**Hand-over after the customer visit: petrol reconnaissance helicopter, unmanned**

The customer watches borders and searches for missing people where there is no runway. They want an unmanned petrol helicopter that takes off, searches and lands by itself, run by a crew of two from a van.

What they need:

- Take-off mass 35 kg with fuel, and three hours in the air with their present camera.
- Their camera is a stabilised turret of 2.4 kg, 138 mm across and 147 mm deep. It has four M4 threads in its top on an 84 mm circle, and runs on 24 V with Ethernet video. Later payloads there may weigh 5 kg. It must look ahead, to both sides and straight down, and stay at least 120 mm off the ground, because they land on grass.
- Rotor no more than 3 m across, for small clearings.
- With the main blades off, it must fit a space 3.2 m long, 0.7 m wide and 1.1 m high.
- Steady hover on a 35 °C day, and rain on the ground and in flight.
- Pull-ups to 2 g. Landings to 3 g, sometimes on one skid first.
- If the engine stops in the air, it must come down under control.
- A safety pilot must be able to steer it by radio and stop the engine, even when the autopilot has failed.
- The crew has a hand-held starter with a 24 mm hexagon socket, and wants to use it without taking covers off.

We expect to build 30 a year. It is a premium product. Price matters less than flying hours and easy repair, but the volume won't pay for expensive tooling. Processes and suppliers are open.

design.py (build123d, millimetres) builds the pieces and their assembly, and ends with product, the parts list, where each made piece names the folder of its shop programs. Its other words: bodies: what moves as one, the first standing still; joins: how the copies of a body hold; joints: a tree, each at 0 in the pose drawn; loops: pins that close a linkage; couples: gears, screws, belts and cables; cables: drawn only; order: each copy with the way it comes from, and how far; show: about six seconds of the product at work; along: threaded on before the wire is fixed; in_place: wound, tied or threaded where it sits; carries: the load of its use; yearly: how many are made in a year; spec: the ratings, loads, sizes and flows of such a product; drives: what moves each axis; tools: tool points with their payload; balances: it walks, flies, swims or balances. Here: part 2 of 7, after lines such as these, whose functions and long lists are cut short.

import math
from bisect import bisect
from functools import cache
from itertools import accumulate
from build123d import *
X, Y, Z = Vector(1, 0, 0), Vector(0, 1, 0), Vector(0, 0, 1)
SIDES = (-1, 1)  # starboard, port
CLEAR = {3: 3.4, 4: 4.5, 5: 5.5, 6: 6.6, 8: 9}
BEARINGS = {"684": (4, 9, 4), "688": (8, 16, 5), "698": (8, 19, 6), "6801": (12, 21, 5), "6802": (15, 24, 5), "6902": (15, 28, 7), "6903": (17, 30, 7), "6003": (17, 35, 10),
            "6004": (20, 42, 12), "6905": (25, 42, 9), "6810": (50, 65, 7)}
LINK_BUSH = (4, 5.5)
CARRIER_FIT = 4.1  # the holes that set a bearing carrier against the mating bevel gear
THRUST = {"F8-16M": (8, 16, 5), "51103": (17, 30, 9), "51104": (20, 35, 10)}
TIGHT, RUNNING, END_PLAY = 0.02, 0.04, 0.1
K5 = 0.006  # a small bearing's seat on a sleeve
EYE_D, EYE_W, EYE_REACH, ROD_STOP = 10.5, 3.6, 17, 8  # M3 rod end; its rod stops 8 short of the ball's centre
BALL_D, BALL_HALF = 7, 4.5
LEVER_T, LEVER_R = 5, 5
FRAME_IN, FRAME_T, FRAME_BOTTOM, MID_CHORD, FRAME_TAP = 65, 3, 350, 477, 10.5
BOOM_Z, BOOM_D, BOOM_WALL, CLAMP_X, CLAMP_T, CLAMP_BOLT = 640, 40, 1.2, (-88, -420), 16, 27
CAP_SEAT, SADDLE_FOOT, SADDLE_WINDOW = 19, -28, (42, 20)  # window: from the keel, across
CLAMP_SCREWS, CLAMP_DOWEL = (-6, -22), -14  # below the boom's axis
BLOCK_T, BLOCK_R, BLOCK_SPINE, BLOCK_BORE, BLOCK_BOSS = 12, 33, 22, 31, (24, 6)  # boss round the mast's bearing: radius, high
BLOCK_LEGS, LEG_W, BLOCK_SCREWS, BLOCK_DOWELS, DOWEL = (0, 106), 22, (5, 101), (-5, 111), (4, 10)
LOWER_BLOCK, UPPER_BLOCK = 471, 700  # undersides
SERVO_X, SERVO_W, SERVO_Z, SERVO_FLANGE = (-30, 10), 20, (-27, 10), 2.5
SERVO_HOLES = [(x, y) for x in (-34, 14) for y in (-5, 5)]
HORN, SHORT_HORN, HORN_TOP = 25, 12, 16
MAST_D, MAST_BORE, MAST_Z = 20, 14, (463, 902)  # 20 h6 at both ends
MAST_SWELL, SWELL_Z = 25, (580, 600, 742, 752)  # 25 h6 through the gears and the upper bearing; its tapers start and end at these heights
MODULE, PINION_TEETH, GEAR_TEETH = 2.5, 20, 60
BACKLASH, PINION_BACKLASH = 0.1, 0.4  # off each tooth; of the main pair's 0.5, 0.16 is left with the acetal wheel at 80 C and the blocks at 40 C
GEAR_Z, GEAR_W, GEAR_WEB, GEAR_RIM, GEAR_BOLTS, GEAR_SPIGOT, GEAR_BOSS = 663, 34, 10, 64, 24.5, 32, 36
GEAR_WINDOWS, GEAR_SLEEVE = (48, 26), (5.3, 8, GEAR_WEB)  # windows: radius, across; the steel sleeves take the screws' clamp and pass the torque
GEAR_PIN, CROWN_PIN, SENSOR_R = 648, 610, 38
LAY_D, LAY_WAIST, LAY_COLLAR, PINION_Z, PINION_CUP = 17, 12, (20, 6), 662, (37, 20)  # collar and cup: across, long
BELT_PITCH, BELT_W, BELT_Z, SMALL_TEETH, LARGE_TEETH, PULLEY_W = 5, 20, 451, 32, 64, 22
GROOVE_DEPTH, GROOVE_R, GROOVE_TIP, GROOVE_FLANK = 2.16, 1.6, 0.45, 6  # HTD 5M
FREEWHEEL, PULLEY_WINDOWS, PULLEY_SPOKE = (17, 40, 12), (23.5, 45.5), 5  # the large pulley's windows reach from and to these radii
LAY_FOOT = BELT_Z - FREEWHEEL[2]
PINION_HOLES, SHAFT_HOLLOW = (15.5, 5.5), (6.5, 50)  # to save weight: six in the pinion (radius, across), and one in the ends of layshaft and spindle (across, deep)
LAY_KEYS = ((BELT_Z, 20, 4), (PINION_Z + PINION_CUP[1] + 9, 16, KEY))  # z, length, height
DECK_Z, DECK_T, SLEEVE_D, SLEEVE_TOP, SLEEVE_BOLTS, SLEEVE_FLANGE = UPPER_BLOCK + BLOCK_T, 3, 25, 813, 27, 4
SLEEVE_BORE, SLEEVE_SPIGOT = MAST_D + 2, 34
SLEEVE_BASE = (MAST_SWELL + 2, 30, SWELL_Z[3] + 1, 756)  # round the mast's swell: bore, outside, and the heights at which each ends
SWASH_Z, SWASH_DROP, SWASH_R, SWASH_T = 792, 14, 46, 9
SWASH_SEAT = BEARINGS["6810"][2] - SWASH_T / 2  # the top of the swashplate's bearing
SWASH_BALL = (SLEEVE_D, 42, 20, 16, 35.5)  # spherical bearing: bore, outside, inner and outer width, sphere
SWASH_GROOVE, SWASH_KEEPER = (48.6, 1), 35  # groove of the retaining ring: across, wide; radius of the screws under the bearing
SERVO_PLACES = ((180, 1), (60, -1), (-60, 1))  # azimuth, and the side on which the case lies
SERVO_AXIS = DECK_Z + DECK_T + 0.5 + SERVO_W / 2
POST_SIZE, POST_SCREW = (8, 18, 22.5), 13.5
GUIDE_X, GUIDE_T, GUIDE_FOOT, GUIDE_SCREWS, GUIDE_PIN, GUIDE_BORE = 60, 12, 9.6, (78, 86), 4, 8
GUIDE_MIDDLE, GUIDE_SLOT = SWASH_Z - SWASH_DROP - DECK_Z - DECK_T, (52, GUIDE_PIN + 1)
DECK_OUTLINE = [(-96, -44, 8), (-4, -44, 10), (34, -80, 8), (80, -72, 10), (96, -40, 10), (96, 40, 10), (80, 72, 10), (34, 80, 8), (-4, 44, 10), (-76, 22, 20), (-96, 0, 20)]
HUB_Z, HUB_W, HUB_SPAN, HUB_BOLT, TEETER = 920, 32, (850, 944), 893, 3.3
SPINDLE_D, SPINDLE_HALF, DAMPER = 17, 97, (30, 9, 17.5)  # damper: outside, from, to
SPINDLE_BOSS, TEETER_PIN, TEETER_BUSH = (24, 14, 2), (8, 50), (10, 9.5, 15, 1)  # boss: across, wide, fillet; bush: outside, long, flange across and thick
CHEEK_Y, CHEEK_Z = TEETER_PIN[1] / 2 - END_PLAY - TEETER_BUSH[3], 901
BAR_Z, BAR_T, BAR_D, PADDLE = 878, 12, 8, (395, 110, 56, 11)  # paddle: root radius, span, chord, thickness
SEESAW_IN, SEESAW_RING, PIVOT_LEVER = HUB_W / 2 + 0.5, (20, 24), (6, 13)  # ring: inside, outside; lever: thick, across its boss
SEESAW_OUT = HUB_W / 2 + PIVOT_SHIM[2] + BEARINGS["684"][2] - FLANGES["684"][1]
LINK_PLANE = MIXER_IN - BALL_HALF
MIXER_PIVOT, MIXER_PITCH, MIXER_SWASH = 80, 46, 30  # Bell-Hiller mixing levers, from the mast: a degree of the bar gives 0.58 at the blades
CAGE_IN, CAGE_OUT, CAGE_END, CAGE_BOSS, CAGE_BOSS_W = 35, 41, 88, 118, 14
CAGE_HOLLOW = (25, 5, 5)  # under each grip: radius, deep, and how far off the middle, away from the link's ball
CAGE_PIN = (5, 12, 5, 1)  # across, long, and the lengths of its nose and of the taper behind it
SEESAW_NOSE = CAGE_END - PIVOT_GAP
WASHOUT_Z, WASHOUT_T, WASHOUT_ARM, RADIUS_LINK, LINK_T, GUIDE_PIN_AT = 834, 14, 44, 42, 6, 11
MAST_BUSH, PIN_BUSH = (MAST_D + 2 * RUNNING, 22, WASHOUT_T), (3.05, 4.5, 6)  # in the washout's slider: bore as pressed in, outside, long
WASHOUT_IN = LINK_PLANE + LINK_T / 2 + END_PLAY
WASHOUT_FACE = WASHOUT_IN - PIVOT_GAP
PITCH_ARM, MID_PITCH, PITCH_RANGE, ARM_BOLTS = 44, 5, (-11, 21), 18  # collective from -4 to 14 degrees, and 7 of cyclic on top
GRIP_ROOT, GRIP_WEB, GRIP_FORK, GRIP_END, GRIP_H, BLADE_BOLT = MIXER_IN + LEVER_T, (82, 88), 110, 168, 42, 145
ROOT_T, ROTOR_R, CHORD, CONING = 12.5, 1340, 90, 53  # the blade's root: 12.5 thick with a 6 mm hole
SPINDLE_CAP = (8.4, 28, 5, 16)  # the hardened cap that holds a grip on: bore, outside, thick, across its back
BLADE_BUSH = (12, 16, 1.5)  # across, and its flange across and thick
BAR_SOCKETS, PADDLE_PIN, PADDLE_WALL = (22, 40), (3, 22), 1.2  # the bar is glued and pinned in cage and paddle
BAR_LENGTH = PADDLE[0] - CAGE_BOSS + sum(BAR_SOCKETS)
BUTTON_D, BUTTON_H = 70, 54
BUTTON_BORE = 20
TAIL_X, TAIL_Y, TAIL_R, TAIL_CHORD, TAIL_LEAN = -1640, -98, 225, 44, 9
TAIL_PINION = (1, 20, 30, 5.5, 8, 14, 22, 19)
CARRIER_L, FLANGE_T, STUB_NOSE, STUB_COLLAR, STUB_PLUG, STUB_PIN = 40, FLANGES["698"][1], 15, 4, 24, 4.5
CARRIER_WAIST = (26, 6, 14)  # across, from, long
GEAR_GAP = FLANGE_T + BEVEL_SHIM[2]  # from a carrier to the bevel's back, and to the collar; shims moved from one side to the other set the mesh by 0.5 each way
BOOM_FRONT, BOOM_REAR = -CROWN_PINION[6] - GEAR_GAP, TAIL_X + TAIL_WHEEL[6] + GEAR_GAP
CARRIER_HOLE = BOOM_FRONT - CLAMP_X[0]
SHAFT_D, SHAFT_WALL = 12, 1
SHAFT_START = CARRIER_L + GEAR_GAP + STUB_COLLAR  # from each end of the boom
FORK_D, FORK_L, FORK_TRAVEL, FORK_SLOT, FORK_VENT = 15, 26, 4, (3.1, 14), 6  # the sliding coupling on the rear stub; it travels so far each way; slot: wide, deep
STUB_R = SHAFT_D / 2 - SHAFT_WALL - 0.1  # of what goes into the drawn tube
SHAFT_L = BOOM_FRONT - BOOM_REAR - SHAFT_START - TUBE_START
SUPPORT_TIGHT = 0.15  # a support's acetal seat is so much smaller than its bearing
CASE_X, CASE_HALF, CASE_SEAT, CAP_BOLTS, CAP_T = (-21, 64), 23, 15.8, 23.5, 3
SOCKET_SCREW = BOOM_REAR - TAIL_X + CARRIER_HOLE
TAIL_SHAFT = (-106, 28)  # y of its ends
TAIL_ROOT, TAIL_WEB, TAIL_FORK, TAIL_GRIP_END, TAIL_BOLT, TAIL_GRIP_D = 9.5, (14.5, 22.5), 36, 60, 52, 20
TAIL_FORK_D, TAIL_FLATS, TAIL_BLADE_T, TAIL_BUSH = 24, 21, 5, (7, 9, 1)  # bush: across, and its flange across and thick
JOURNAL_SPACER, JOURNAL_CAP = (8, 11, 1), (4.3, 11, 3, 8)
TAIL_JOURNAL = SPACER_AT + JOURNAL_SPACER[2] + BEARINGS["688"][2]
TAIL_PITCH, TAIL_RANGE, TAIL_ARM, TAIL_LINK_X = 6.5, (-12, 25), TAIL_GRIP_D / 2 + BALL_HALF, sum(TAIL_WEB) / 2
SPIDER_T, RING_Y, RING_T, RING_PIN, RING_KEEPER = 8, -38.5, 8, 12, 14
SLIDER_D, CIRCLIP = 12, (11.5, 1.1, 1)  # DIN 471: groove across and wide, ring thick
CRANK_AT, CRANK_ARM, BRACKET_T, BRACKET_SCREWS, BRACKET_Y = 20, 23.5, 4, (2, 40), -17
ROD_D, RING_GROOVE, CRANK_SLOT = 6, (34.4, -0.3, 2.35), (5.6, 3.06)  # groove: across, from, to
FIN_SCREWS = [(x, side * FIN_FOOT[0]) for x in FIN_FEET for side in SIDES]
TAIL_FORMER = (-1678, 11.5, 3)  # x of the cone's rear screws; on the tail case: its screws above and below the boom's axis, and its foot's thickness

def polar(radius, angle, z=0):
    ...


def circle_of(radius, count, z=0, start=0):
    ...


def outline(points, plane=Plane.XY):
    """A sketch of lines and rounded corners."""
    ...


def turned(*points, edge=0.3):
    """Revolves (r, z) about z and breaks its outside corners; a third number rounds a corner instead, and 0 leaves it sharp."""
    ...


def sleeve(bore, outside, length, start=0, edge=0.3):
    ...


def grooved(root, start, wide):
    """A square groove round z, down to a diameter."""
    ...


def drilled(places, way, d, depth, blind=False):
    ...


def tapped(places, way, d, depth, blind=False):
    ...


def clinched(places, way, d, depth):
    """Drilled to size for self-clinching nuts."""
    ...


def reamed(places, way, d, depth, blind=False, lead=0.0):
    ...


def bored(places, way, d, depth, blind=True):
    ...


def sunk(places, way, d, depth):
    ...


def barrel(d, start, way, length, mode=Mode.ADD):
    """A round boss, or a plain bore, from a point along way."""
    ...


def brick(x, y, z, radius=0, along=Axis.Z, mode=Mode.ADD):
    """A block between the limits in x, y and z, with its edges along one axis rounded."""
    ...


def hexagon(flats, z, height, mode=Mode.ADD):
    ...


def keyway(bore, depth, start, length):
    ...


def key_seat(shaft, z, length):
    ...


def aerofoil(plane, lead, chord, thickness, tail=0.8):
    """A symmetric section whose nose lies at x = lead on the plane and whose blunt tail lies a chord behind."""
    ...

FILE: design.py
@cache
def make_boom_saddle():
    """The boom's axis is z; y points up."""
    with BuildPart() as part:
        brick((-FRAME_IN, FRAME_IN), (SADDLE_FOOT, -0.5), (-CLAMP_T / 2, CLAMP_T / 2))
        barrel(BOOM_D, (0, 0, -CLAMP_T), Z, 2 * CLAMP_T, Mode.SUBTRACT)
        drilled([(side * SADDLE_WINDOW[0], CLAMP_DOWEL, CLAMP_T / 2) for side in SIDES], -Z, SADDLE_WINDOW[1], CLAMP_T)
        tapped([(side * CLAMP_BOLT, -0.5, 0) for side in SIDES], -Y, 5, 13, blind=True)
        drilled([(0, SADDLE_FOOT, 0)], Y, CARRIER_FIT, -SADDLE_FOOT - BOOM_D / 2 + 0.2)
        for side in SIDES:
            tapped([(side * FRAME_IN, y, 0) for y in CLAMP_SCREWS], X * -side, 4, FRAME_TAP, blind=True)
            reamed([(side * FRAME_IN, CLAMP_DOWEL, 0)], X * -side, DOWEL[0] - TIGHT, DOWEL[1] - FRAME_T, blind=True)
    return part.part


@cache
def make_boom_cap():
    half = [(CLAMP_BOLT + 7, 0.5), (CLAMP_BOLT + 7, CAP_SEAT, 2), (20, CAP_SEAT, 8), (12, 25, 10)]
    with BuildPart() as part:
        extrude(outline(half + [(-p[0], *p[1:]) for p in half[::-1]], Plane.XY.offset(-CLAMP_T / 2)), CLAMP_T)
        barrel(BOOM_D, (0, 0, -CLAMP_T), Z, 2 * CLAMP_T, Mode.SUBTRACT)
        drilled([(side * CLAMP_BOLT, CAP_SEAT, 0) for side in SIDES], -Y, CLEAR[5], CAP_SEAT - 0.5)
    return part.part


# ---- Reduction ----

def spur_teeth(teeth, backlash):
    """The outline of an involute gear of 20 degrees; a tooth lies on +x."""
    pitch = MODULE * teeth / 2
    base, root, tip = pitch * math.cos(math.radians(20)), pitch - 1.25 * MODULE, pitch + MODULE

    def half_angle(r):
        roll = math.acos(min(base / r, 1))
        return math.degrees((math.pi * MODULE / 2 - backlash) / (2 * pitch) + math.tan(math.radians(20)) - math.radians(20) - math.tan(roll) + roll)

    edges = []
    for k in range(teeth):
        middle, radii = 360 * k / teeth, [root + (tip + 0.2 - root) * step / 6 for step in range(7)]
        rising, falling = ([polar(r, middle + way * half_angle(r)) for r in radii[::-way]] for way in SIDES)
        edges += [Edge.make_spline(rising), Edge.make_line(rising[-1], falling[0]), Edge.make_spline(falling),
                  Edge.make_line(falling[-1], polar(root, middle + 360 / teeth - half_angle(root)))]
    return Face(Wire(edges))


@cache
def bevel_gear(sizes, pin_d, pin_way=(1, 0, 0)):
    """A straight bevel gear with its apex at the origin and its hub toward +z; a tooth lies on +x."""
    module, teeth, mate, face, bore, hub, back, pin = sizes
    cone, reach = math.atan2(teeth, mate), module * math.hypot(teeth, mate) / 2
    along, out = Vector(math.sin(cone), 0, math.cos(cone)), Vector(math.cos(cone), 0, -math.sin(cone))
    toe, virtual = 1 - face / reach, module * teeth / 2 / math.cos(cone)
    addendum = module * (0.9 + 0.3 * (mate - teeth) / max(mate, teeth))
    tip, root = along * reach + out * addendum, along * reach + out * (addendum - 2.1 * module)
    rim = root - out * (0.6 * module)

    def gap(height):
        r, base = virtual + height, virtual * math.cos(math.radians(20))
        roll = math.acos(min(base / r, 1))
        thickness = math.pi * module / 2 - BACKLASH + 2 * (addendum - 0.9 * module) * math.tan(math.radians(20))
        angle = (math.pi * module - thickness) / (2 * virtual) - math.tan(math.radians(20)) + math.radians(20) + math.tan(roll) - roll
        return r * math.cos(angle) - virtual, r * math.sin(angle)

    flank = [gap(addendum + module * step) for step in (-2.1, -1.4, -0.9, -0.4, 0.3)]
    notch = [along * reach + out * h + Y * (way * w) for way in SIDES for h, w in flank[::way]]
    near, far = ([p * f for p in notch] for f in (toe - 0.08, 1.08))
    cutter = Solid(Shell([Face(Wire.make_polygon(side)) for side in (near, far, *([near[k - 1], near[k], far[k], far[k - 1]] for k in range(len(notch))))])).fix()
    with BuildPart() as part:
        turned((bore / 2, (root * toe).Z), *((p.X, p.Z) for p in (root * toe, tip * toe, tip, rim)), (hub / 2, rim.Z), (hub / 2, back), (bore / 2, back), edge=0)
        barrel(pin_d, Vector(pin_way) * -hub + Z * pin, Vector(pin_way), 2 * hub, Mode.SUBTRACT)
        add([cutter.rotate(Axis.Z, 360 * (k + 0.5) / teeth) for k in range(teeth)], mode=Mode.SUBTRACT)
    return part.part


def pulley_d(teeth):
    return teeth * BELT_PITCH / math.pi - 1.14  # HTD 5M: the cords lie 0.57 outside the tips


def pulley_teeth(teeth):
    """The outline of an HTD pulley: each groove has a round floor, flanks that open a little and rounded shoulders."""
    r = pulley_d(teeth) / 2
    floor, out = X * (r - GROOVE_DEPTH + GROOVE_R), polar(1, GROOVE_FLANK)
    across = Z.cross(out)
    start = floor + across * (GROOVE_R + GROOVE_TIP)
    flank = math.sqrt((r - GROOVE_TIP) ** 2 - start.dot(across) ** 2) - start.dot(out)
    shoulder = start + out * flank
    half = [floor + across * GROOVE_R, *(shoulder + way.normalized() * GROOVE_TIP for way in (-across, shoulder.normalized() - across, shoulder))]
    edges = []
    for k in range(teeth):
        before, after = ([polar(p.X, 360 * k / teeth) + polar(way * p.Y, 360 * k / teeth + 90) for p in half] for way in SIDES)
        edges += [Edge.make_three_point_arc(*before[:0:-1]), Edge.make_line(before[1], before[0]), Edge.make_three_point_arc(before[0], polar(r - GROOVE_DEPTH, 360 * k / teeth), after[0]),
                  Edge.make_line(*after[:2]), Edge.make_three_point_arc(*after[1:]),
                  Edge.make_three_point_arc(after[3], polar(r, 360 * (k + 0.5) / teeth), before[3].rotate(Axis.Z, 360 / teeth))]
    return Face(Wire(edges))


@cache
def make_mast():
    """Tough alloy steel tube, drilled and then ground to h6; z is the height above the floor. The swell puts its first bending mode at 52 Hz, clear of the blades' 40."""
    (low, top), bore, r, swell = MAST_Z, MAST_BORE / 2, MAST_D / 2, MAST_SWELL / 2
    with BuildPart() as part:
        turned((bore, low), (r, low), *zip((r, swell, swell, r), SWELL_Z), (r, top), (bore, top), edge=0.5)
        tapped([(0, 0, low)], Z, 16, 22, blind=True)
        for z, d, across in ((CROWN_PIN, 5, MAST_SWELL), (GEAR_PIN, 6, MAST_SWELL), (HUB_BOLT, 5, MAST_D)):
            reamed([(0, across / 2, z)], -Y, d, across)
    return part.part


@cache
def make_mast_collar():
    with BuildPart() as part:
        turned((MAST_D / 2 + 0.01, 0), (13, 0), (13, 1.5), (17, 1.5), (17, 13), (MAST_D / 2 + 0.01, 13))
        for side in SIDES:
            tapped([(0, side * 17, 7)], Y * -side, 5, 8)
    return part.part


@cache
def make_gear_hub():
    """The wheel's underside lies at z = 0; the neck keeps the upper mast bearing in its seat."""
    r, boss, bore, neck = GEAR_SPIGOT / 2 - 0.01, GEAR_BOSS / 2, MAST_SWELL / 2 + 0.01, UPPER_BLOCK - BLOCK_BOSS[1] - GEAR_Z - 0.2
    with BuildPart() as part:
        turned((bore, -21), (boss, -21), (boss, -7), (31, -7), (31, 0), (r, 0), (r, GEAR_WEB), (15, GEAR_WEB), (15, neck), (bore, neck), edge=0.5)
        tapped(circle_of(GEAR_BOLTS, 6, 0, 30), -Z, 5, 7)
        reamed([(0, boss, GEAR_PIN - GEAR_Z)], -Y, 6, GEAR_BOSS)
    return part.part


@cache
def make_main_gear():
    """At the rated 40 N m its teeth carry 533 N, which is 15 MPa at their roots."""
    tip = MODULE * (GEAR_TEETH + 2) / 2
    with BuildPart() as part:
        turned((GEAR_SPIGOT / 2, 0), (tip, 0), (tip, GEAR_W), (GEAR_RIM, GEAR_W), (GEAR_RIM, GEAR_WEB), (GEAR_SPIGOT / 2, GEAR_WEB), edge=0.5)
        reamed(circle_of(GEAR_BOLTS, 6, GEAR_WEB, 30), -Z, GEAR_SLEEVE[1] - TIGHT, GEAR_WEB)
        drilled(circle_of(SENSOR_R, 2, GEAR_WEB, 90), -Z, 3.1, GEAR_WEB)
        for at in circle_of(GEAR_WINDOWS[0], 6):
            barrel(GEAR_WINDOWS[1], at, Z, GEAR_WEB, Mode.SUBTRACT)
        extrude(spur_teeth(GEAR_TEETH, BACKLASH), GEAR_W, mode=Mode.INTERSECT)
    return part.part


@cache
def make_pinion():
    tip, top, (cup, deep) = MODULE * (PINION_TEETH + 2) / 2, UPPER_BLOCK - PINION_Z, PINION_CUP
    with BuildPart() as part:
        turned((LAY_D / 2, deep), (cup / 2, deep), (cup / 2, 0), (tip, 0), (tip, top - 2), (12.5, top - 2), (12.5, top), (LAY_D / 2, top), edge=0.5)
        extrude(spur_teeth(PINION_TEETH, PINION_BACKLASH), top, mode=Mode.INTERSECT)
        keyway(LAY_D, 2.3, deep, top - deep)
        drilled(circle_of(PINION_HOLES[0], 6, top - 2, 30), -Z, PINION_HOLES[1], top - 2 - deep)
    return part.part


@cache
def make_layshaft():
    """z is the height above the floor."""
    low, high, top = LOWER_BLOCK + BLOCK_T, PINION_Z + PINION_CUP[1], UPPER_BLOCK + BEARINGS["6003"][2]
    r, collar, waist, long = LAY_D / 2, LAY_COLLAR[0] / 2, LAY_WAIST / 2, LAY_COLLAR[1]
    with BuildPart() as part:
        turned((0, LAY_FOOT), (r, LAY_FOOT), (r, low), (collar, low), (collar, low + long), (waist, low + 2.5 * long), (waist, high - 2.5 * long), (collar, high - long), (collar, high),
               (r, high), (r, top), (0, top), edge=0.5)
        for z, length, _ in LAY_KEYS:
            key_seat(LAY_D, z, length)
        tapped([(0, 0, LAY_FOOT)], Z, 8, 17, blind=True)
        drilled([(0, 0, top)], -Z, *SHAFT_HOLLOW, blind=True)
    return part.part


@cache
def make_layshaft_spacer():
    with BuildPart() as part:
        sleeve(LAY_D + 0.1, 22, LOWER_BLOCK + BLOCK_T - BEARINGS["6003"][2] - BELT_Z - FREEWHEEL[2])
    return part.part


@cache
def make_large_pulley():
    with BuildPart() as part:
        sleeve(FREEWHEEL[1] - 2 * TIGHT, pulley_d(LARGE_TEETH) + 1, PULLEY_W)
        with BuildSketch() as windows:
            Circle(PULLEY_WINDOWS[1])
            Circle(PULLEY_WINDOWS[0], mode=Mode.SUBTRACT)
            for turn in (0, 60, 120):
                Rectangle(pulley_d(LARGE_TEETH), PULLEY_SPOKE, rotation=turn, mode=Mode.SUBTRACT)
            fillet([v for v in windows.vertices() if abs(v.Y) > 1], 5.5)
        extrude(amount=PULLEY_W, mode=Mode.SUBTRACT)
        extrude(pulley_teeth(LARGE_TEETH), PULLEY_W, mode=Mode.INTERSECT)
    return part.part


@cache
def freewheel_inner():
    with BuildPart() as part:
        sleeve(FREEWHEEL[0], 25, FREEWHEEL[2], edge=0)
        keyway(LAY_D, 1.2, 0, FREEWHEEL[2])
    return part.part


# ---- Servos and swashplate ----

@cache
def servo_case():
    with BuildPart() as part:
        brick(SERVO_X, (-SERVO_W / 2, SERVO_W / 2), SERVO_Z, 2)
        brick((SERVO_X[0] - 7, SERVO_X[1] + 7), (-9, 9), (0, SERVO_FLANGE), 1.5)
        barrel(6.05, (0, 0, 4), Z, 6, Mode.SUBTRACT)
        for x, y in SERVO_HOLES:
            barrel(CLEAR[3], (x, y, 0), Z, SERVO_FLANGE, Mode.SUBTRACT)
    return part.part


@cache
def servo_horn():
    with BuildPart() as part:
        barrel(6, (0, 0, 4.05), Z, 8)
        with BuildSketch(Plane.XY.offset(HORN_TOP - LEVER_T)):
            SlotCenterPoint((HORN / 2, 0), (HORN, 0), 8)
            Circle(6)
        extrude(amount=LEVER_T)
        for x in (SHORT_HORN, HORN):
            barrel(3, (x, 0, HORN_TOP), -Z, LEVER_T, Mode.SUBTRACT)
    return part.part


@cache
def make_servo_post():
    """The servo's flange lies on y = 0."""
    wide, long, high = POST_SIZE
    with BuildPart() as part:
        brick((-wide / 2, wide / 2), (0, long), (0, high))
        tapped([(0, 0, SERVO_AXIS - DECK_Z - DECK_T + y) for _, y in SERVO_HOLES[:2]], Y, 3, 7, blind=True)
        drilled([(0, POST_SCREW, high)], -Z, CLEAR[4], high)
    return part.part


@cache
def make_servo_deck():
    with BuildPart() as part:
        extrude(outline(DECK_OUTLINE), DECK_T)
        barrel(SLEEVE_SPIGOT + 0.4, (0, 0, 0), Z, DECK_T, Mode.SUBTRACT)
        with BuildSketch():
            for azimuth, _ in SERVO_PLACES:
                with Locations(Pos(polar(SWASH_R + 9, azimuth)) * Rot(0, 0, azimuth)):
                    RectangleRounded(34, 22, 3)
        extrude(amount=DECK_T, mode=Mode.SUBTRACT)
        drilled(circle_of(SLEEVE_BOLTS, 4, DECK_T, 45), -Z, CLEAR[4], DECK_T)
        drilled([(SENSOR_R, 0, DECK_T)], -Z, CLEAR[8], DECK_T)
        drilled([(*at, DECK_T) for at in POSTS_ON_BLOCK], -Z, CLEAR[4], DECK_T)
        clinched([(*at, DECK_T) for at in POSTS_ON_NUTS], -Z, 4, DECK_T)
        tapped([(x, 0, DECK_T) for x in GUIDE_SCREWS], -Z, 3, DECK_T)
    return part.part


@cache
def make_swash_sleeve():
    """Its flange stands on z = 0, and its spigot centres it in the upper block."""
    bore, spigot, r = SLEEVE_BORE / 2, SLEEVE_SPIGOT / 2, (SLEEVE_D - RUNNING) / 2
    (room, base), (roof, step, top) = (d / 2 for d in SLEEVE_BASE[:2]), (z - DECK_Z - DECK_T for z in (*SLEEVE_BASE[2:], SLEEVE_TOP))
    with BuildPart() as part:
        turned((room, -DECK_T - 4), (spigot, -DECK_T - 4), (spigot, 0), (31.5, 0), (31.5, SLEEVE_FLANGE), (base, SLEEVE_FLANGE), (base, step), (r, step), (r, top), (bore, top),
               (bore, roof, 0), (room, roof), edge=0.5)
        drilled(circle_of(SLEEVE_BOLTS, 4, SLEEVE_FLANGE, 45), -Z, CLEAR[4], SLEEVE_FLANGE)
    return part.part


@cache
def make_swash_guide():
    """The ball on the lower ring's pin runs in the slotted bore, which keeps the ring from turning."""
    top = GUIDE_MIDDLE + 30
    with BuildPart() as part:
        brick((0, GUIDE_T), (-8, 8), (0, top))
        brick((0, GUIDE_SCREWS[1] - GUIDE_X + 6), (-8, 8), (0, GUIDE_FOOT))
        with BuildSketch(Plane((0, 0, GUIDE_MIDDLE), x_dir=Z, z_dir=X)):
            SlotOverall(*GUIDE_SLOT)
        extrude(amount=GUIDE_T, mode=Mode.SUBTRACT)
        drilled([(x - GUIDE_X, 0, GUIDE_FOOT) for x in GUIDE_SCREWS], -Z, CLEAR[3], GUIDE_FOOT)
        drilled([(GUIDE_T / 2, 0, top)], -Z, GUIDE_BORE, GUIDE_SLOT[0] + 4, blind=True)
    return part.part


@cache
def guide_ball():
    with BuildPart() as part:
        Sphere(GUIDE_BORE / 2 - 0.03)
        Box(10, 10, 5, mode=Mode.INTERSECT)
        Cylinder(GUIDE_PIN / 2 + 0.02, 5, mode=Mode.SUBTRACT)
    return part.part


@cache
def swash_ball():
    bore, _, width, _, sphere = SWASH_BALL
    with BuildPart() as part:
        Sphere(sphere / 2)
        Cylinder(sphere, width, mode=Mode.INTERSECT)
        Cylinder(bore / 2, width, mode=Mode.SUBTRACT)
    return part.part


@cache
def swash_socket():
    _, outside, _, width, sphere = SWASH_BALL
    with BuildPart() as part:
        Cylinder(outside / 2, width)
        Sphere(sphere / 2 + 0.03, mode=Mode.SUBTRACT)
    return part.part


@cache
def retaining_ring():
    with BuildPart() as part:
        sleeve(SWASH_GROOVE[0], 55, 0.8, edge=0)
        brick((0, 30), (-1, 1), (0, 0.8), mode=Mode.SUBTRACT)
    return part.part


def lugs(radius, places):
    """A disc with square lugs; each place gives a lug's azimuth, reach, and its two faces beside that radius."""
    with BuildSketch() as sketch:
        Circle(radius)
        for azimuth, reach, near, far in places:
            with Locations(Rot(0, 0, azimuth) * Pos(reach / 2, (near + far) / 2)):
                Rectangle(reach, abs(far - near))
        fillet([v for v in sketch.vertices() if abs(Vector(v).length - radius) < 0.01 and len([e for e in sketch.edges() if e.distance_to(v) < 1e-6 and e.geom_type == GeomType.LINE])], 3.5)
    return sketch.sketch


@cache
def make_lower_ring():
    """The swashplate's centre is the origin."""
    low, half = -SWASH_DROP - SWASH_T / 2, SWASH_BALL[3] / 2
    arms = [(azimuth, SWASH_R + 4.5, side * BALL_HALF, side * (BALL_HALF + 9)) for azimuth, side in SERVO_PLACES] + [(0, 42, -5, 5)]
    with BuildPart() as part:
        extrude(lugs(27, arms).moved(Pos(0, 0, low)), SWASH_T)
        barrel(54, (0, 0, low), Z, -low - SWASH_T / 2)
        barrel(BEARINGS["6810"][0] + TIGHT / 2, (0, 0, low), Z, half - low)
        add(Solid.extrude(Face(Wire.make_circle(26), [Wire.make_circle(SWASH_GROOVE[0] / 2)]), Z * SWASH_GROOVE[1]).moved(Pos(0, 0, SWASH_SEAT)), mode=Mode.SUBTRACT)
        bored([(0, 0, half)], -Z, SWASH_BALL[1] - 4 * TIGHT, 2 * half)
        barrel(38, (0, 0, low), Z, SWASH_DROP, Mode.SUBTRACT)
        for azimuth, side in SERVO_PLACES:
            tapped([polar(SWASH_R, azimuth, -SWASH_DROP) + polar(side * BALL_HALF, azimuth + 90)], polar(side, azimuth + 90), 3, 9)
        reamed([(42, 0, -SWASH_DROP)], -X, GUIDE_PIN - TIGHT, 10, blind=True)
    return part.part


@cache
def make_upper_ring():
    face = LINK_PLANE - BALL_HALF
    _, outside, width = BEARINGS["6810"]
    with BuildPart() as part:
        extrude(lugs(36, [(90 * k, WASHOUT_ARM + 4.5, face - 9, face) for k in range(4)]).moved(Pos(0, 0, -SWASH_T / 2)), SWASH_T)
        bored([(0, 0, -SWASH_T / 2)], Z, outside - TIGHT, width)
        barrel(61, (0, 0, 0), Z, SWASH_T, Mode.SUBTRACT)
        tapped([keeper.position for keeper in KEEPERS], Z, 3, SWASH_T)
        for k in range(4):
            tapped([polar(WASHOUT_ARM, 90 * k) + polar(face, 90 * k + 90)], polar(-1, 90 * k + 90), 3, 9)
    return part.part


# ---- Rotor head ----

def lever(*ends):
    """A flat lever along x that turns on two flanged bearings at the origin and has M3 holes at its ends."""
    first, last, (thick, boss) = min(0, *ends), max(0, *ends), PIVOT_LEVER
    with BuildSketch() as sketch:
        SlotCenterPoint(((first + last) / 2, 0), (last, 0), 2 * LEVER_R - 1)
        Circle(boss / 2)
        fillet([v for v in sketch.vertices() if abs(Vector(v).length - boss / 2) < 0.01 and abs(v.Y) > 1], 7)
    extrude(sketch.sketch, thick)
    reamed([(0, 0, thick)], -Z, BEARINGS["684"][1] - TIGHT / 2, thick)
    tapped([(x, 0, thick) for x in ends], -Z, 3, thick)


@cache
def make_washout_arm():
    with BuildPart() as part:
        lever(-WASHOUT_ARM, WASHOUT_ARM)
    return part.part


@cache
def make_mixing_lever():
    with BuildPart() as part:
        lever(MIXER_PIVOT - MIXER_PITCH, MIXER_PIVOT - MIXER_SWASH)
    return part.part


@cache
def make_radius_link():
    """Hinged at the origin; a stud in its end takes a rod end."""
    end = RADIUS_LINK - EYE_REACH
    with BuildPart() as part:
        extrude(outline([(-LEVER_R, -LEVER_R, 4), (end, -3.5), (end, 3.5), (-LEVER_R, LEVER_R, 4)], Plane.XY.offset(-LINK_T / 2)), LINK_T)
        reamed([(0, 0, LINK_T / 2)], -Z, LINK_BUSH[1] - TIGHT, LINK_T)
        tapped([(end, 0, 0)], -X, 3, 8.5, blind=True)
    return part.part


@cache
def make_washout_slider():
    """Metal, for the threads of the arms' pivots; it runs on the mast and on the hub's pin in two polymer bushes."""
    with BuildPart() as part:
        brick((-HUB_W / 2, HUB_W / 2), (-WASHOUT_FACE, WASHOUT_FACE), (-WASHOUT_T / 2, WASHOUT_T / 2), 6)
        bored([(0, 0, WASHOUT_T / 2)], -Z, MAST_BUSH[1] - TIGHT, WASHOUT_T, blind=False)
        reamed([(GUIDE_PIN_AT, GUIDE_PIN_AT, WASHOUT_T / 2)], -Z, PIN_BUSH[1] - TIGHT, WASHOUT_T, lead=0.3)
        for side in SIDES:
            tapped([(0, side * WASHOUT_FACE, 0)], Y * -side, 4, 9)
    return part.part


@cache
def make_rotor_hub():
    """The spindle's centre is the origin; two cheeks carry the teeter's bushes."""
    half, (low, top) = HUB_W / 2, (z - HUB_Z for z in HUB_SPAN)
    with BuildPart() as part:
        brick((-half, half), (-half, half), (low, top), 3)
        brick((-half, half), (-CHEEK_Y, CHEEK_Y), (CHEEK_Z - HUB_Z, top), 3)
        bored([(0, 0, low)], Z, MAST_D + TIGHT, MAST_Z[1] - HUB_SPAN[0] + 0.5)
        reamed([(GUIDE_PIN_AT, GUIDE_PIN_AT, low)], Z, 3 - TIGHT, 8, blind=True)
        for side in SIDES:
            sunk([(side * half, 0, 0)], X * -side, SPINDLE_BOSS[0] + 2, half + 0.5)
            bored([(side * half, 0, 0)], X * -side, DAMPER[0], half - DAMPER[1])
            tapped([(side * half, 0, BAR_Z - HUB_Z)], X * -side, 4, 6.5)
        reamed([(0, CHEEK_Y, 0)], -Y, TEETER_BUSH[0] - TIGHT, 2 * CHEEK_Y)
        reamed([(0, half, HUB_BOLT - HUB_Z)], -Y, 5, HUB_W)
        tapped([(0, 0, top)], -Z, 5, 11.5)
    return part.part


@cache
def teeter_bolt():
    """ISO 7379; its head stands on z = 0."""
    d, long = TEETER_PIN
    with BuildPart() as part:
        turned((0, -long - 11), (3, -long - 11), (3, -long), (d / 2, -long), (d / 2, 0), (6.5, 0), (6.5, 5.5), (0, 5.5))
        hexagon(4, 2.2, 3.3, Mode.SUBTRACT)
    return part.part


@cache
def teeter_bush():
    """Its flange stands on z = 0."""
    outside, long, flange, thick = TEETER_BUSH
    bore = (TEETER_PIN[0] + RUNNING) / 2
    with BuildPart() as part:
        turned((bore, thick - long), (outside / 2, thick - long), (outside / 2, 0), (flange / 2, 0), (flange / 2, thick), (bore, thick), edge=0)
    return part.part


@cache
def make_head_button():
    """A hand on this disc stops the rotor."""
    with BuildPart() as part:
        turned((CLEAR[5] / 2, 0, 0), (12, 0), (12, BUTTON_H - 16, 6), (BUTTON_D / 2, BUTTON_H - 9), (BUTTON_D / 2, BUTTON_H - 6), (18, BUTTON_H, 30), (BUTTON_BORE / 2, BUTTON_H),
               (BUTTON_BORE / 2, 5), (CLEAR[5] / 2, 5, 0))
    return part.part


@cache
def make_spindle():
    """The teeter bolt is pressed through its boss, and rocks with it in the hub's bushes."""
    r, (across, wide, blend) = SPINDLE_D / 2, SPINDLE_BOSS
    half = [(across / 2, wide / 2), (r, wide / 2, blend), (r, SPINDLE_HALF), (0, SPINDLE_HALF)]
    with BuildPart() as part:
        turned(*((p[0], -p[1], *p[2:]) for p in half[::-1]), *half, edge=0.5)
        for side in SIDES:
            tapped([(0, 0, side * SPINDLE_HALF)], Z * -side, 8, 18, blind=True)
            drilled([(0, 0, side * SPINDLE_HALF)], Z * -side, *SHAFT_HOLLOW, blind=True)
        reamed([(0, across / 2, 0)], -Y, TEETER_PIN[0] - TIGHT, across)
    return part.part


@cache
def make_spindle_spacer():
    length = GRIP_ROOT - DAMPER[2]
    with BuildPart() as part:
        turned((SPINDLE_D / 2 + 0.03, 0), (13, 0), (13, 1.5), (10.4, 1.5), (10.4, length), (SPINDLE_D / 2 + 0.03, length))
    return part.part


def thrust_cap(bore, outside, thick, back):
    """Its face lies on z = 0 against a bearing's ring; its back is coned down to half its thickness at the rim."""
    with BuildPart() as part:
        turned((bore / 2, 0), (outside / 2, 0), (outside / 2, thick / 2), (back / 2, thick), (bore / 2, thick))
    return part.part


@cache
def make_spindle_washer():
    """It backs the thrust bearing's whole race. A blade's 5.5 kN bends it with 280 MPa, a quarter of what it yields at."""
    return thrust_cap(*SPINDLE_CAP)


@cache
def make_blade_grip():
    """z is the radius from the mast, x points up and y to the leading edge."""
    seat, thrust = (BEARINGS["6903"][1] - TIGHT / 2) / 2, THRUST["51103"][1] / 2 + 0.125
    with BuildPart() as part:
        turned((seat, GRIP_ROOT), (GRIP_H / 2, GRIP_ROOT), (GRIP_H / 2, 88), (24, 112), (24, GRIP_END), (thrust, GRIP_END), (thrust, GRIP_WEB[1]), (11.5, GRIP_WEB[1], 0), (11.5, GRIP_WEB[0]),
               (seat, GRIP_WEB[0]), edge=0.5)
        for side in SIDES:
            brick((side * GRIP_H / 2, side * 30), (-30, 30), (80, GRIP_END), mode=Mode.SUBTRACT)
        brick((-ROOT_T / 2 - 0.05, ROOT_T / 2 + 0.05), (-30, 30), (GRIP_FORK, GRIP_END + 20), 6, Axis.Y, Mode.SUBTRACT)
        reamed([(GRIP_H / 2, 0, BLADE_BOLT)], -X, BLADE_BUSH[0], GRIP_H)
        tapped(circle_of(ARM_BOLTS, 4, GRIP_ROOT, 45), Z, 3, 8.5, blind=True)
    return part.part


def bolt_bush(bolt, across, flange, thick, long):
    """Carries a blade's bolt across the grip's bore, right up to the blade."""
    with BuildPart() as part:
        turned((bolt / 2, -long), ((across - TIGHT) / 2, -long), ((across - TIGHT) / 2, 0), (flange / 2, 0), (flange / 2, thick), (bolt / 2, thick))
    return part.part


@cache
def make_blade_bush():
    return bolt_bush(6, *BLADE_BUSH, (GRIP_H - ROOT_T) / 2)


@cache
def make_grip_spacer():
    with BuildPart() as part:
        sleeve(27, 29.9, GRIP_WEB[0] - GRIP_ROOT - 2 * BEARINGS["6903"][2])
    return part.part


@cache
def make_pitch_arm():
    """Screwed to the grip's root, where it also keeps the bearings in."""
    tip = polar(PITCH_ARM, 90 + MID_PITCH)
    with BuildPart() as part:
        with BuildSketch():
            Circle(GRIP_H / 2 + 1)
            with Locations(Rot(0, 0, MID_PITCH)):
                add(outline([(-16, 14), (16, 14), (3.6, PITCH_ARM + 5, 4.4), (-3.6, PITCH_ARM + 5, 4.4)]))
            Circle(13.5, mode=Mode.SUBTRACT)
        extrude(amount=LEVER_T)
        drilled(circle_of(ARM_BOLTS, 4, LEVER_T, 45), -Z, CLEAR[3], LEVER_T)
        tapped([tip + Z * LEVER_T], -Z, 3, LEVER_T)
    return part.part


@cache
def main_blade():
    """x is the radius from the mast; the leading edge looks to -y."""
    def station(x, chord, thickness, tail=0.8):
        rise = CONING * (max(x - GRIP_END - 12, 0) / (ROTOR_R - GRIP_END - 12)) ** 1.1
        return aerofoil(Plane((x, 0, rise), x_dir=-Y, z_dir=-X), 0.3 * chord, chord, thickness, tail)

    with BuildPart() as part:
        extrude(outline([(GRIP_FORK + 8, -22, 14), (GRIP_END + 22, -22), (GRIP_END + 22, 22, 6), (GRIP_FORK + 8, 22, 14)], Plane.XY.offset(-ROOT_T / 2)), ROOT_T)
        loft([station(GRIP_END + 8, 66, 11.5, 2), station(GRIP_END + 90, CHORD, 13.5), station(520, CHORD, 13), station(900, CHORD, 12.5), station(ROTOR_R - 30, CHORD, 11.5),
              station(ROTOR_R, 0.8 * CHORD, 8)], ruled=True)
        barrel(6, (BLADE_BOLT, 0, -ROOT_T), Z, 2 * ROOT_T, Mode.SUBTRACT)
    return part.part


@cache
def make_seesaw():
    """The inner ring of the stabiliser: it rocks on the hub about x, the cage feathers on its noses, and a boss beside each nose carries a mixing lever."""
    spine, (inside, outside), seat = BAR_T / 2, SEESAW_RING, BEARINGS["684"][1] - TIGHT / 2
    half = [(SEESAW_OUT, outside, 6), (spine, outside, 3.5), (spine, SEESAW_NOSE, 1), (-SEESAW_OUT, SEESAW_NOSE, 1), (-SEESAW_OUT, MIXER_PIVOT - spine, 1), (-spine, MIXER_PIVOT - spine, 3.5),
            (-spine, outside, 3.5), (-SEESAW_OUT, outside, 6)]
    with BuildPart() as part:
        extrude(outline(half + [(-x, -y, r) for x, y, r in half], Plane.XY.offset(-BAR_T / 2)), BAR_T)
        brick((-SEESAW_IN, SEESAW_IN), (-inside, inside), (-BAR_T, BAR_T), 3.5, mode=Mode.SUBTRACT)
        for side in SIDES:
            reamed([(side * SEESAW_OUT, 0, 0)], X * -side, seat, SEESAW_OUT - SEESAW_IN)
            tapped([(side * SEESAW_OUT, -side * MIXER_PIVOT, 0)], X * -side, 4, 8.5, blind=True)
            reamed([(0, side * SEESAW_NOSE, 0)], Y * -side, seat, 3.5, blind=True)
    return part.part

@cache
def make_bar_cage():
    """A hollow in each side clears the grip above it at full teeter, seesaw and cyclic."""
    wall, boss, (radius, deep, off) = CAGE_OUT - CAGE_IN, CAGE_BOSS_W / 2, CAGE_HOLLOW
    quarter = [(CAGE_OUT, CAGE_END + wall, 11), (boss, CAGE_END + wall, 7), (boss, CAGE_BOSS, 1)]
    half = quarter + [(-x, y, r) for x, y, r in quarter[::-1]]
    with BuildPart() as part:
        extrude(outline(half + [(-x, -y, r) for x, y, r in half], Plane.XY.offset(-BAR_T / 2)), BAR_T)
        brick((-CAGE_IN, CAGE_IN), (-CAGE_END, CAGE_END), (-BAR_T, BAR_T), 5, mode=Mode.SUBTRACT)
        for side in SIDES:
            barrel(2 * radius, (0, side * off, BAR_T / 2 - deep + radius), X * side, CAGE_OUT, Mode.SUBTRACT)
            reamed([(0, side * CAGE_BOSS, 0)], Y * -side, BAR_D + 0.03, BAR_SOCKETS[0], blind=True)
            reamed([(0, side * CAGE_BOSS, 0)], Y * -side, CAGE_PIN[0], CAGE_BOSS - CAGE_END)
            reamed([(boss, side * (CAGE_BOSS - BAR_SOCKETS[0] / 2), 0)], -X, 3, CAGE_BOSS_W)
            tapped([(-side * CAGE_OUT, side * (WASHOUT_IN - BALL_HALF), 0)], X * side, 3, wall)
    return part.part


@cache
def make_cage_pin():
    """Pressed into the cage alone: its nose, from z = 0, slips into the seesaw's bearing, so that no pressing force goes through the balls."""
    across, long, nose, taper = CAGE_PIN
    easy, tight = (BEARINGS["684"][0] - TIGHT) / 2, (across + 1.5 * TIGHT) / 2
    with BuildPart() as part:
        turned((0, 0), (easy, 0), (easy, nose), (tight, nose + taper), (tight, long), (0, long), edge=0.5)
    return part.part


@cache
def make_stabiliser_bar():
    """Stiff enough to swing fore and aft at 1.4 times the rotor's speed."""
    with BuildPart() as part:
        sleeve(0, BAR_D, BAR_LENGTH, edge=0.5)
        reamed([(BAR_D / 2, 0, z) for z in (BAR_SOCKETS[0] / 2, BAR_LENGTH - BAR_SOCKETS[1] / 2)], -X, 3, BAR_D)
    return part.part


@cache
def heat_set_insert(d, length):
    with BuildPart() as part:
        sleeve(d, d + 1, length, -length, edge=0)
    return part.part


@cache
def make_paddle():
    """z runs along the span from its root, and it is hollow beyond the bar; the leading edge looks to +x."""
    _, span, chord, thickness = PADDLE
    nose = 0.28 * chord
    with BuildPart() as part:
        loft([aerofoil(Plane.XY.offset(z), nose * size, chord * size, thickness * size, 1.2) for z, size in ((0, 1), (span - 10, 1), (span, 0.85))], ruled=True)
        loft([aerofoil(Plane.XY.offset(z), nose - 3, 0.75 * chord, thick, 0.6) for z, thick in ((BAR_SOCKETS[1] + 5, thickness - 2 * PADDLE_WALL), (span - 18, thickness - 2 * PADDLE_WALL), (span - 8, 1))],
             ruled=True, mode=Mode.SUBTRACT)
        barrel(BAR_D + 0.2, (0, 0, 0), Z, BAR_SOCKETS[1] + 0.5, Mode.SUBTRACT)
        reamed([(nose, 0, BAR_SOCKETS[1] / 2)], -X, PADDLE_PIN[0], nose + PADDLE_PIN[1] / 2, blind=True)
    return part.part


# ---- Boom and tail drive ----

@cache
def make_boom_tube():
    """It runs from its rear end along z; y points up."""
    length = BOOM_FRONT - BOOM_REAR
    with BuildPart() as part:
        sleeve(BOOM_D - 2 * BOOM_WALL, BOOM_D, length, edge=0)
        drilled([(0, -BOOM_D / 2, length - CARRIER_HOLE)], Y, CLEAR[4], 3)
        for way in (X, -X):
            drilled([way * (BOOM_D / 2) + Z * CARRIER_HOLE], -way, CLEAR[4], 3)
    return part.part


@cache
def make_bearing_carrier():
    """Plugs an end of the boom and carries two flanged bearings."""
    r = BOOM_D / 2 - BOOM_WALL - 0.1
    with BuildPart() as part:
        sleeve(BEARINGS["698"][1] - TIGHT / 2, 2 * r, CARRIER_L, edge=0.5)
        grooved(*CARRIER_WAIST)
        for way in (X, -X, -Y):
            tapped([way * r + Z * CARRIER_HOLE], -way, 4, 9.5)
    return part.part


@cache
def make_stub_shaft():
    """The gear's back lies at z = 0; the far end plugs the drive tube or, at the tail, slides in its coupling."""
    collar, shoulder = CARRIER_L + 2 * GEAR_GAP + END_PLAY, GEAR_GAP + SHAFT_START
    end = shoulder + STUB_PLUG
    with BuildPart() as part:
        turned((0, -STUB_NOSE), (4, -STUB_NOSE), (4, collar), (5.7, collar), (5.7, shoulder), (STUB_R, shoulder), (STUB_R, end), (0, end))
        reamed([(0, 4, -STUB_PIN)], -Y, 3, 8)
        reamed([(0, STUB_R, end - STUB_PLUG / 2)], -Y, 3, 2 * STUB_R)
    return part.part


@cache
def make_drive_coupling():
    """Its mouth lies at z = 0. The rear stub slides in its greased bore and is driven by a cross pin in its slot, so that boom and shaft may differ in length."""
    (wide, deep), bore, end = FORK_SLOT, STUB_R + END_PLAY / 2, FORK_L + STUB_PLUG
    with BuildPart() as part:
        turned((bore, 0), (FORK_D / 2, 0), (FORK_D / 2, FORK_L), (STUB_R, FORK_L), (STUB_R, end), (FORK_VENT / 2, end), (FORK_VENT / 2, STUB_PLUG, 0), (bore, STUB_PLUG))
        with BuildSketch(Plane(Vector(), x_dir=Z, z_dir=Y)):
            SlotOverall(2 * deep, wide)
        extrude(amount=FORK_D, both=True, mode=Mode.SUBTRACT)
        reamed([(0, STUB_R, end - STUB_PLUG / 2)], -Y, 3, 2 * STUB_R)
    return part.part


@cache
def make_drive_tube():
    with BuildPart() as part:
        sleeve(SHAFT_D - 2 * SHAFT_WALL, SHAFT_D, SHAFT_L, edge=0)
        reamed([(0, SHAFT_D / 2, z) for z in (STUB_PLUG / 2, SHAFT_L - STUB_PLUG / 2)], -Y, 3, SHAFT_D)
    return part.part


@cache
def make_shaft_support():
    """An O-ring in its groove grips the boom's bore. It enters the boom shoulder first, so that the ring's drag seats the bearing."""
    r, (_, outside, width) = BOOM_D / 2 - BOOM_WALL - 0.25, BEARINGS["6802"]
    seat = (outside - SUPPORT_TIGHT) / 2
    with BuildPart() as part:
        turned((10.7, -3), (r - 0.5, -3), (r, -2.5), (r, RING_GROOVE[1]), (RING_GROOVE[0] / 2, RING_GROOVE[1]), (RING_GROOVE[0] / 2, RING_GROOVE[2]), (r, RING_GROOVE[2]), (r, width), (r - 0.5, width + 0.5),
               (seat + 0.5, width + 0.5), (seat, width), (seat, 0), (10.7, 0), edge=0)
    return part.part


@cache
def make_shaft_sleeve():
    """Slides along the drawn tube and is glued to it; it carries a support's bearing."""
    bore, (seat, _, width) = SHAFT_D / 2 + 0.1, BEARINGS["6802"]
    with BuildPart() as part:
        turned((bore, -2), ((seat + K5) / 2, -2), ((seat + K5) / 2, width), (8.7, width), (8.7, width + 3), (bore, width + 3))
    return part.part


@cache
def o_ring(bore, cord):
    with BuildPart() as part:
        Torus((bore + cord) / 2, cord / 2)
    return part.part


@cache
def make_tail_case():
    """The shafts cross at the origin; the boom enters from +x and the cap closes +y."""
    h, bearing_d = CASE_HALF, BEARINGS["698"][1]
    with BuildPart() as part:
        brick(CASE_X, (-h, h), (-h, h))
        chamfer(part.edges().filter_by(Axis.X), 2)
        sunk([(CASE_X[1], 0, 0)], -X, 34, CASE_X[1] - 3)
        bored([(CASE_X[1], 0, 0)], -X, BOOM_D + 0.1, CASE_X[1] - (BOOM_REAR - TAIL_X))
        bored([(0, h, 0)], -Y, 25, h + CASE_SEAT)
        bored([(0, -CASE_SEAT, 0)], -Y, bearing_d - TIGHT / 2, BEARINGS["698"][2])
        drilled([(0, -h, 0)], Y, 14, 2)
        tapped([(p.X, h, p.Y) for p in circle_of(CAP_BOLTS, 4, 0, 45)], -Y, 3, 6, blind=True)
        for side in SIDES:
            drilled([(SOCKET_SCREW, side * h, 0)], Y * -side, CARRIER_FIT, 3.5)
            tapped([(*at, side * h) for at in FIN_SCREWS], Z * -side, 3, 5, blind=True)
            tapped([(CASE_X[0], 0, side * TAIL_FORMER[1])], X, 3, 6, blind=True)
        tapped([(x, BRACKET_Y, -h) for x in BRACKET_SCREWS], Z, 3, 5, blind=True)
    return part.part


@cache
def make_case_cap():
    """Its flange lies on z = 0; the spigot centres it."""
    _, outside, width = BEARINGS["698"]
    seat = TAIL_PINION[6] + width - CASE_HALF
    with BuildPart() as part:
        brick((-20.5, 20.5), (-20.5, 20.5), (0, CAP_T), 4)
        barrel(25 - TIGHT, (0, 0, -3), Z, 3)
        barrel(25, (0, 0, CAP_T), Z, seat + 2.5 - CAP_T)
        bored([(0, 0, -3)], Z, outside - TIGHT / 2, seat + 3)
        barrel(14, (0, 0, seat), Z, 1, Mode.SUBTRACT)
        drilled(circle_of(CAP_BOLTS, 4, CAP_T, 45), -Z, CLEAR[3], CAP_T)
    return part.part


@cache
def make_tail_shaft():
    """Tough alloy steel, drilled and then ground to h6; z points outboard from the boom's axis."""
    with BuildPart() as part:
        sleeve(0, 8, TAIL_SHAFT[1] - TAIL_SHAFT[0], -TAIL_SHAFT[1])
        reamed([(4, 0, -TAIL_PINION[7])], -X, 2.5, 8)
        reamed([(0, 4, -TAIL_Y)], -Y, 3, 8)
    return part.part


def pinion_toe():
    module, teeth, mate, face = TAIL_PINION[:4]
    cone, reach = math.atan2(teeth, mate), module * math.hypot(teeth, mate) / 2
    return (reach * math.cos(cone) + module * (1.2 - 0.3 * (mate - teeth) / mate) * math.sin(cone)) * (1 - face / reach)


@cache
def make_tail_spacer():
    with BuildPart() as part:
        sleeve(8.05, 10.5, round(pinion_toe() + CASE_SEAT - 0.05, 1))
    return part.part


# ---- Tail rotor ----

@cache
def make_tail_hub():
    """Its journals lie along z, and the shaft passes along x."""
    r = BEARINGS["688"][0] / 2
    half = [(8, 8.5), (r + 1, 8.5), (r + 1, TAIL_ROOT), (r, TAIL_ROOT), (r, TAIL_JOURNAL), (0, TAIL_JOURNAL)]
    with BuildPart() as part:
        turned(*((r, -z) for r, z in half[::-1]), *half)
        reamed([(8, 0, 0)], -X, 8, 16)
        reamed([(0, 8, 0)], -Y, 3, 16)
        for side in SIDES:
            tapped([(0, 0, side * TAIL_JOURNAL)], Z * -side, 4, 10.5, blind=True)
    return part.part


@cache
def make_journal_washer():
    """A tail blade's 1.6 kN bends it with 160 MPa."""
    return thrust_cap(*JOURNAL_CAP)


@cache
def make_tail_grip():
    """z is the radius from the shaft; the blade bolt lies along x. The outboard bearing slides in its bore, so that the thrust bearing takes all the pull."""
    r, fork, slot, (near, far) = TAIL_GRIP_D / 2, TAIL_FORK_D / 2, TAIL_BLADE_T / 2 + 0.05, TAIL_WEB
    seat, slip = (BEARINGS["688"][1] - TIGHT / 2) / 2, (BEARINGS["688"][1] + TIGHT) / 2
    with BuildPart() as part:
        turned((seat, TAIL_ROOT), (r, TAIL_ROOT), (r, TAIL_FORK - 8), (fork, TAIL_FORK - 2), (fork, TAIL_GRIP_END), (slip, TAIL_GRIP_END), (slip, far), (4.5, far, 0),
               (4.5, near + 1, 0), (6, near + 1), (6, near, 0), (seat, near))
        for side in SIDES:
            brick((side * TAIL_FLATS / 2, side * 20), (-13, 13), (TAIL_FORK - 12, TAIL_GRIP_END + 10), 3, Axis.Y, Mode.SUBTRACT)
        brick((-slot, slot), (-13, 13), (TAIL_FORK, TAIL_GRIP_END + 10), 2.2, Axis.Y, Mode.SUBTRACT)
        reamed([(TAIL_FLATS / 2, 0, TAIL_BOLT)], -X, TAIL_BUSH[0], TAIL_FLATS)
        tapped([polar(r, -90 + TAIL_PITCH, TAIL_LINK_X)], polar(-1, -90 + TAIL_PITCH), 3, 6)
    return part.part


@cache
def make_tail_blade_bush():
    return bolt_bush(4, *TAIL_BUSH, (TAIL_FLATS - TAIL_BLADE_T) / 2)


@cache
def tail_blade():
    """Carbon; x is the radius from the shaft and the leading edge looks to +y."""
    def station(x, chord, thickness):
        return aerofoil(Plane((x, 0, 0), x_dir=Y, z_dir=X), 0.3 * chord, chord, thickness, 0.6)

    with BuildPart() as part:
        extrude(outline([(TAIL_FORK + 6, -9, 6), (TAIL_GRIP_END + 12, -9), (TAIL_GRIP_END + 12, 9), (TAIL_FORK + 6, 9, 6)], Plane.XY.offset(-TAIL_BLADE_T / 2)), TAIL_BLADE_T)
        loft([station(TAIL_GRIP_END + 4, 26, 4.6), station(TAIL_GRIP_END + 40, TAIL_CHORD, 5.6), station(TAIL_R - 12, TAIL_CHORD, 4.8), station(TAIL_R, 0.85 * TAIL_CHORD, 3.6)], ruled=True)
        barrel(4, (TAIL_BOLT, 0, -5), Z, 10, Mode.SUBTRACT)
    return part.part


@cache
def make_pitch_slider():
    """z points outboard from the rotor's plane. The bearing and the spider each lie between its shoulder and a circlip."""
    inboard, outboard, (root, wide, _) = TAIL_Y - RING_Y - RING_T / 2, SPIDER_T / 2 - RADIUS_LINK, CIRCLIP
    seat, spider, bore, tight, easy = inboard + BEARINGS["6801"][2], outboard - SPIDER_T, 4.015, (SLIDER_D + K5) / 2, (SLIDER_D - TIGHT) / 2
    with BuildPart() as part:
        turned((bore, inboard - wide - 1.5), (tight, inboard - wide - 1.5), (tight, seat), (7.3, seat), (7.3, spider), (easy, spider), (easy, outboard + wide + 1.5), (bore, outboard + wide + 1.5))
        for start in (inboard - wide, outboard):
            grooved(root, start, wide)
    return part.part


@cache
def make_pitch_spider():
    face = TAIL_LINK_X - LINK_T / 2 - END_PLAY
    half = [(face, TAIL_ARM - 5), (face, TAIL_ARM + 5), (5, TAIL_ARM + 5, 4), (-11, 4, 6), (-11, 5 - TAIL_ARM, 3.5)]
    with BuildPart() as part:
        extrude(outline(half + [(-p[0], -p[1], *p[2:]) for p in half], Plane.XY.offset(-SPIDER_T / 2)), SPIDER_T)
        reamed([(0, 0, SPIDER_T / 2)], -Z, SLIDER_D + TIGHT / 2, SPIDER_T, lead=0.3)
        for side in SIDES:
            tapped([(side * face, side * TAIL_ARM, 0)], X * -side, 3, 6.5, blind=True)
    return part.part


@cache
def make_slider_ring():
    """It doesn't turn: its pin, toward -y, runs in the bellcrank's slot. Two screws in its ears keep the bearing in."""
    _, outside, width = BEARINGS["6801"]
    with BuildPart() as part:
        extrude(lugs(13.5, [(-90, 20, -4.5, 4.5), *((turn, RING_KEEPER + 3.5, -3.5, 3.5) for turn in (0, 180))]).moved(Pos(0, 0, -RING_T / 2)), RING_T)
        bored([(0, 0, -RING_T / 2)], Z, outside - TIGHT, width)
        barrel(18.5, (0, 0, 0), Z, RING_T, Mode.SUBTRACT)
        tapped(circle_of(RING_KEEPER, 2, -RING_T / 2), Z, 3, RING_T)
        reamed([(0, -20, 0)], Y, 3 - TIGHT, 20 - RING_PIN - 1.5, blind=True)
    return part.part


@cache
def circlip():
    root, _, thick = CIRCLIP
    with BuildPart() as part:
        sleeve(root, root + 3.4, thick, edge=0)
        brick((0, 10), (-0.8, 0.8), (0, thick), mode=Mode.SUBTRACT)
        for side in SIDES:
            barrel(3, polar(root / 2 + 1.6, side * 19), Z, thick)
            barrel(1.7, polar(root / 2 + 1.6, side * 19), Z, thick, Mode.SUBTRACT)
    return part.part


@cache
def make_crank_bracket():
    with BuildPart() as part:
        extrude(outline([(BRACKET_SCREWS[0] - 6, BRACKET_Y + 6, 4), (BRACKET_SCREWS[0] - 6, BRACKET_Y - 6, 4), (CRANK_AT - 9, BRACKET_Y - 8, 4), (CRANK_AT - 5, RING_Y - 5.5, 4),
                         (CRANK_AT + 5, RING_Y - 5.5, 4), (BRACKET_SCREWS[1] + 6, BRACKET_Y - 5, 4), (BRACKET_SCREWS[1] + 6, BRACKET_Y + 6, 4)]), BRACKET_T)
        drilled([(x, BRACKET_Y, BRACKET_T) for x in BRACKET_SCREWS], -Z, CLEAR[3], BRACKET_T)
        tapped([(CRANK_AT, RING_Y, BRACKET_T)], -Z, 3, BRACKET_T)
    return part.part


@cache
def make_bellcrank():
    with BuildPart() as part:
        extrude(outline([(5, -5, 4.9), (5, CRANK_ARM + 5, 4.9), (-5, CRANK_ARM + 5, 4.9), (-5, 5, 3.5), (-CRANK_AT - 6, 5, 4.9), (-CRANK_AT - 6, -5, 4.9)]), LEVER_T)
        with BuildSketch():
            with Locations((-CRANK_AT - 0.3, 0)):
                SlotOverall(*CRANK_SLOT)
        extrude(amount=LEVER_T, mode=Mode.SUBTRACT)
        reamed([(0, 0, LEVER_T)], -Z, 4, LEVER_T)
        tapped([(0, CRANK_ARM, LEVER_T)], -Z, 3, LEVER_T)
    return part.part


def pushrod_length():
    return round((LINKS["tail rod"][1][1] - LINKS["tail rod"][0][1]).length - 2 * EYE_REACH - 0.5)


@cache
def make_pushrod():
    with BuildPart() as part:
        sleeve(0, ROD_D, pushrod_length(), edge=0)
        tapped([(0, 0, 0)], Z, 3, 9, blind=True)
        tapped([(0, 0, pushrod_length())], -Z, 3, 9, blind=True)
    return part.part
